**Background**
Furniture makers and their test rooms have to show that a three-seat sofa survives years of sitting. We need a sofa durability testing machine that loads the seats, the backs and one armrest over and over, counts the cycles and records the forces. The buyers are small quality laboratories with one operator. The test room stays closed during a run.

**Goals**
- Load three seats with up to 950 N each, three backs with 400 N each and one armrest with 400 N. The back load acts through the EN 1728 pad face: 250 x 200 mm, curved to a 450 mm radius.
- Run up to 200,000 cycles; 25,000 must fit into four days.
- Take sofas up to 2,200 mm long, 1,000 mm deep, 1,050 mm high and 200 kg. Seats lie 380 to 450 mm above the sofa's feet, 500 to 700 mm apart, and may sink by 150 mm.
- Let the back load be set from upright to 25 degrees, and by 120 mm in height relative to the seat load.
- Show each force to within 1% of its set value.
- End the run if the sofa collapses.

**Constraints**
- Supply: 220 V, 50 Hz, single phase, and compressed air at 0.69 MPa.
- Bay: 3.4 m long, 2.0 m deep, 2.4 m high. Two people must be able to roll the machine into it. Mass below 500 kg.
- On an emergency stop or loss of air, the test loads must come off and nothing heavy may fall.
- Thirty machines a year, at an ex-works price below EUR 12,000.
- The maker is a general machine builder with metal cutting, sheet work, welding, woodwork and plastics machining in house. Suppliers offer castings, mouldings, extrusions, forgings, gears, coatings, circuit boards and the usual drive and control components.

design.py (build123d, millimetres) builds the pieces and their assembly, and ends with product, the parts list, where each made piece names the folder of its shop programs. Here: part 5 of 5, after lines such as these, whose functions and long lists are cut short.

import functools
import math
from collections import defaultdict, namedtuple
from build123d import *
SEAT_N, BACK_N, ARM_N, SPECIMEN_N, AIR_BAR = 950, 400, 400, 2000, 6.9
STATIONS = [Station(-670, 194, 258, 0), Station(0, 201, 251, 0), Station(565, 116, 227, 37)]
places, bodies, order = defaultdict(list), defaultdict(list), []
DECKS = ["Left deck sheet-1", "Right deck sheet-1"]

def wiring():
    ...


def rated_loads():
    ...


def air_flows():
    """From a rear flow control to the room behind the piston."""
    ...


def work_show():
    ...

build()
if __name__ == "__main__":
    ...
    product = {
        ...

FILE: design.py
        # Mains, 220 V 6 A, in ducts and glands of its own: fused inlet, covered terminals, main switch on the console, breaker, power supply; earth to the power supply, the cabinet, its door, the console and the frame.
        # 24 V 5 A from the power supply, by the terminal row: controller 0.4 A, touchscreen 0.35 A, both modules 0.25 A, regulators 0.9 A, safety relay 0.1 A.
        # 24 V 2 A, switched by the safety relay and fused on the driver board: seven valve coils and the dump valve, 125 mA each, from sockets J3 to J10.
        # The controller's outputs reach the board at J2. The output module sets each regulator by its own lead.
        # 5 V 0.1 A from the bridge module: seven load cells, by the black sleeves. The home and end switches of backs and arm reach the controller by the same sleeves.
        # Controller inputs, 18: fourteen cylinder switches, those of the seats by the front duct; the console's stop button; the start button, by the room socket; the damage switches in series; the dump valve's pressure switch.
        # Air, 0.69 MPa: air unit, dump valve, one regulator and one valve a cylinder, two tubes to its flow controls. Nothing lies between a regulator and its loading chamber but the valve,
        # so it raises and lowers the force. Pilot air for the valves is taken ahead of the regulators, so they shift at any test pressure; 950 N on a seat needs 0.14 MPa.
        # The same pilot air keeps open the holding valve in each seat cylinder's lower port. The three exhausts are piped to silencers outside the cabinet.
        # Either emergency stop or the room door's switch opens both channels of the safety relay: the valves fall back and vent every loading chamber, and the dump valve vents supply and pilot air.
        # The holding valves then shut and bear the heads' weight alone, at 0.07 MPa: a head can be lifted by hand and stays there, and the valve's button lets it down.
        "cables": wiring(),
        "order": order,
        "show": work_show(),
        "carries": [{"on": DECKS, "newtons": SPECIMEN_N + len(STATIONS) * SEAT_N}],
        "spec": {"grams": 450000, "volts": 220, "watts": 120, "loads": rated_loads(), "flows": air_flows()},
    }
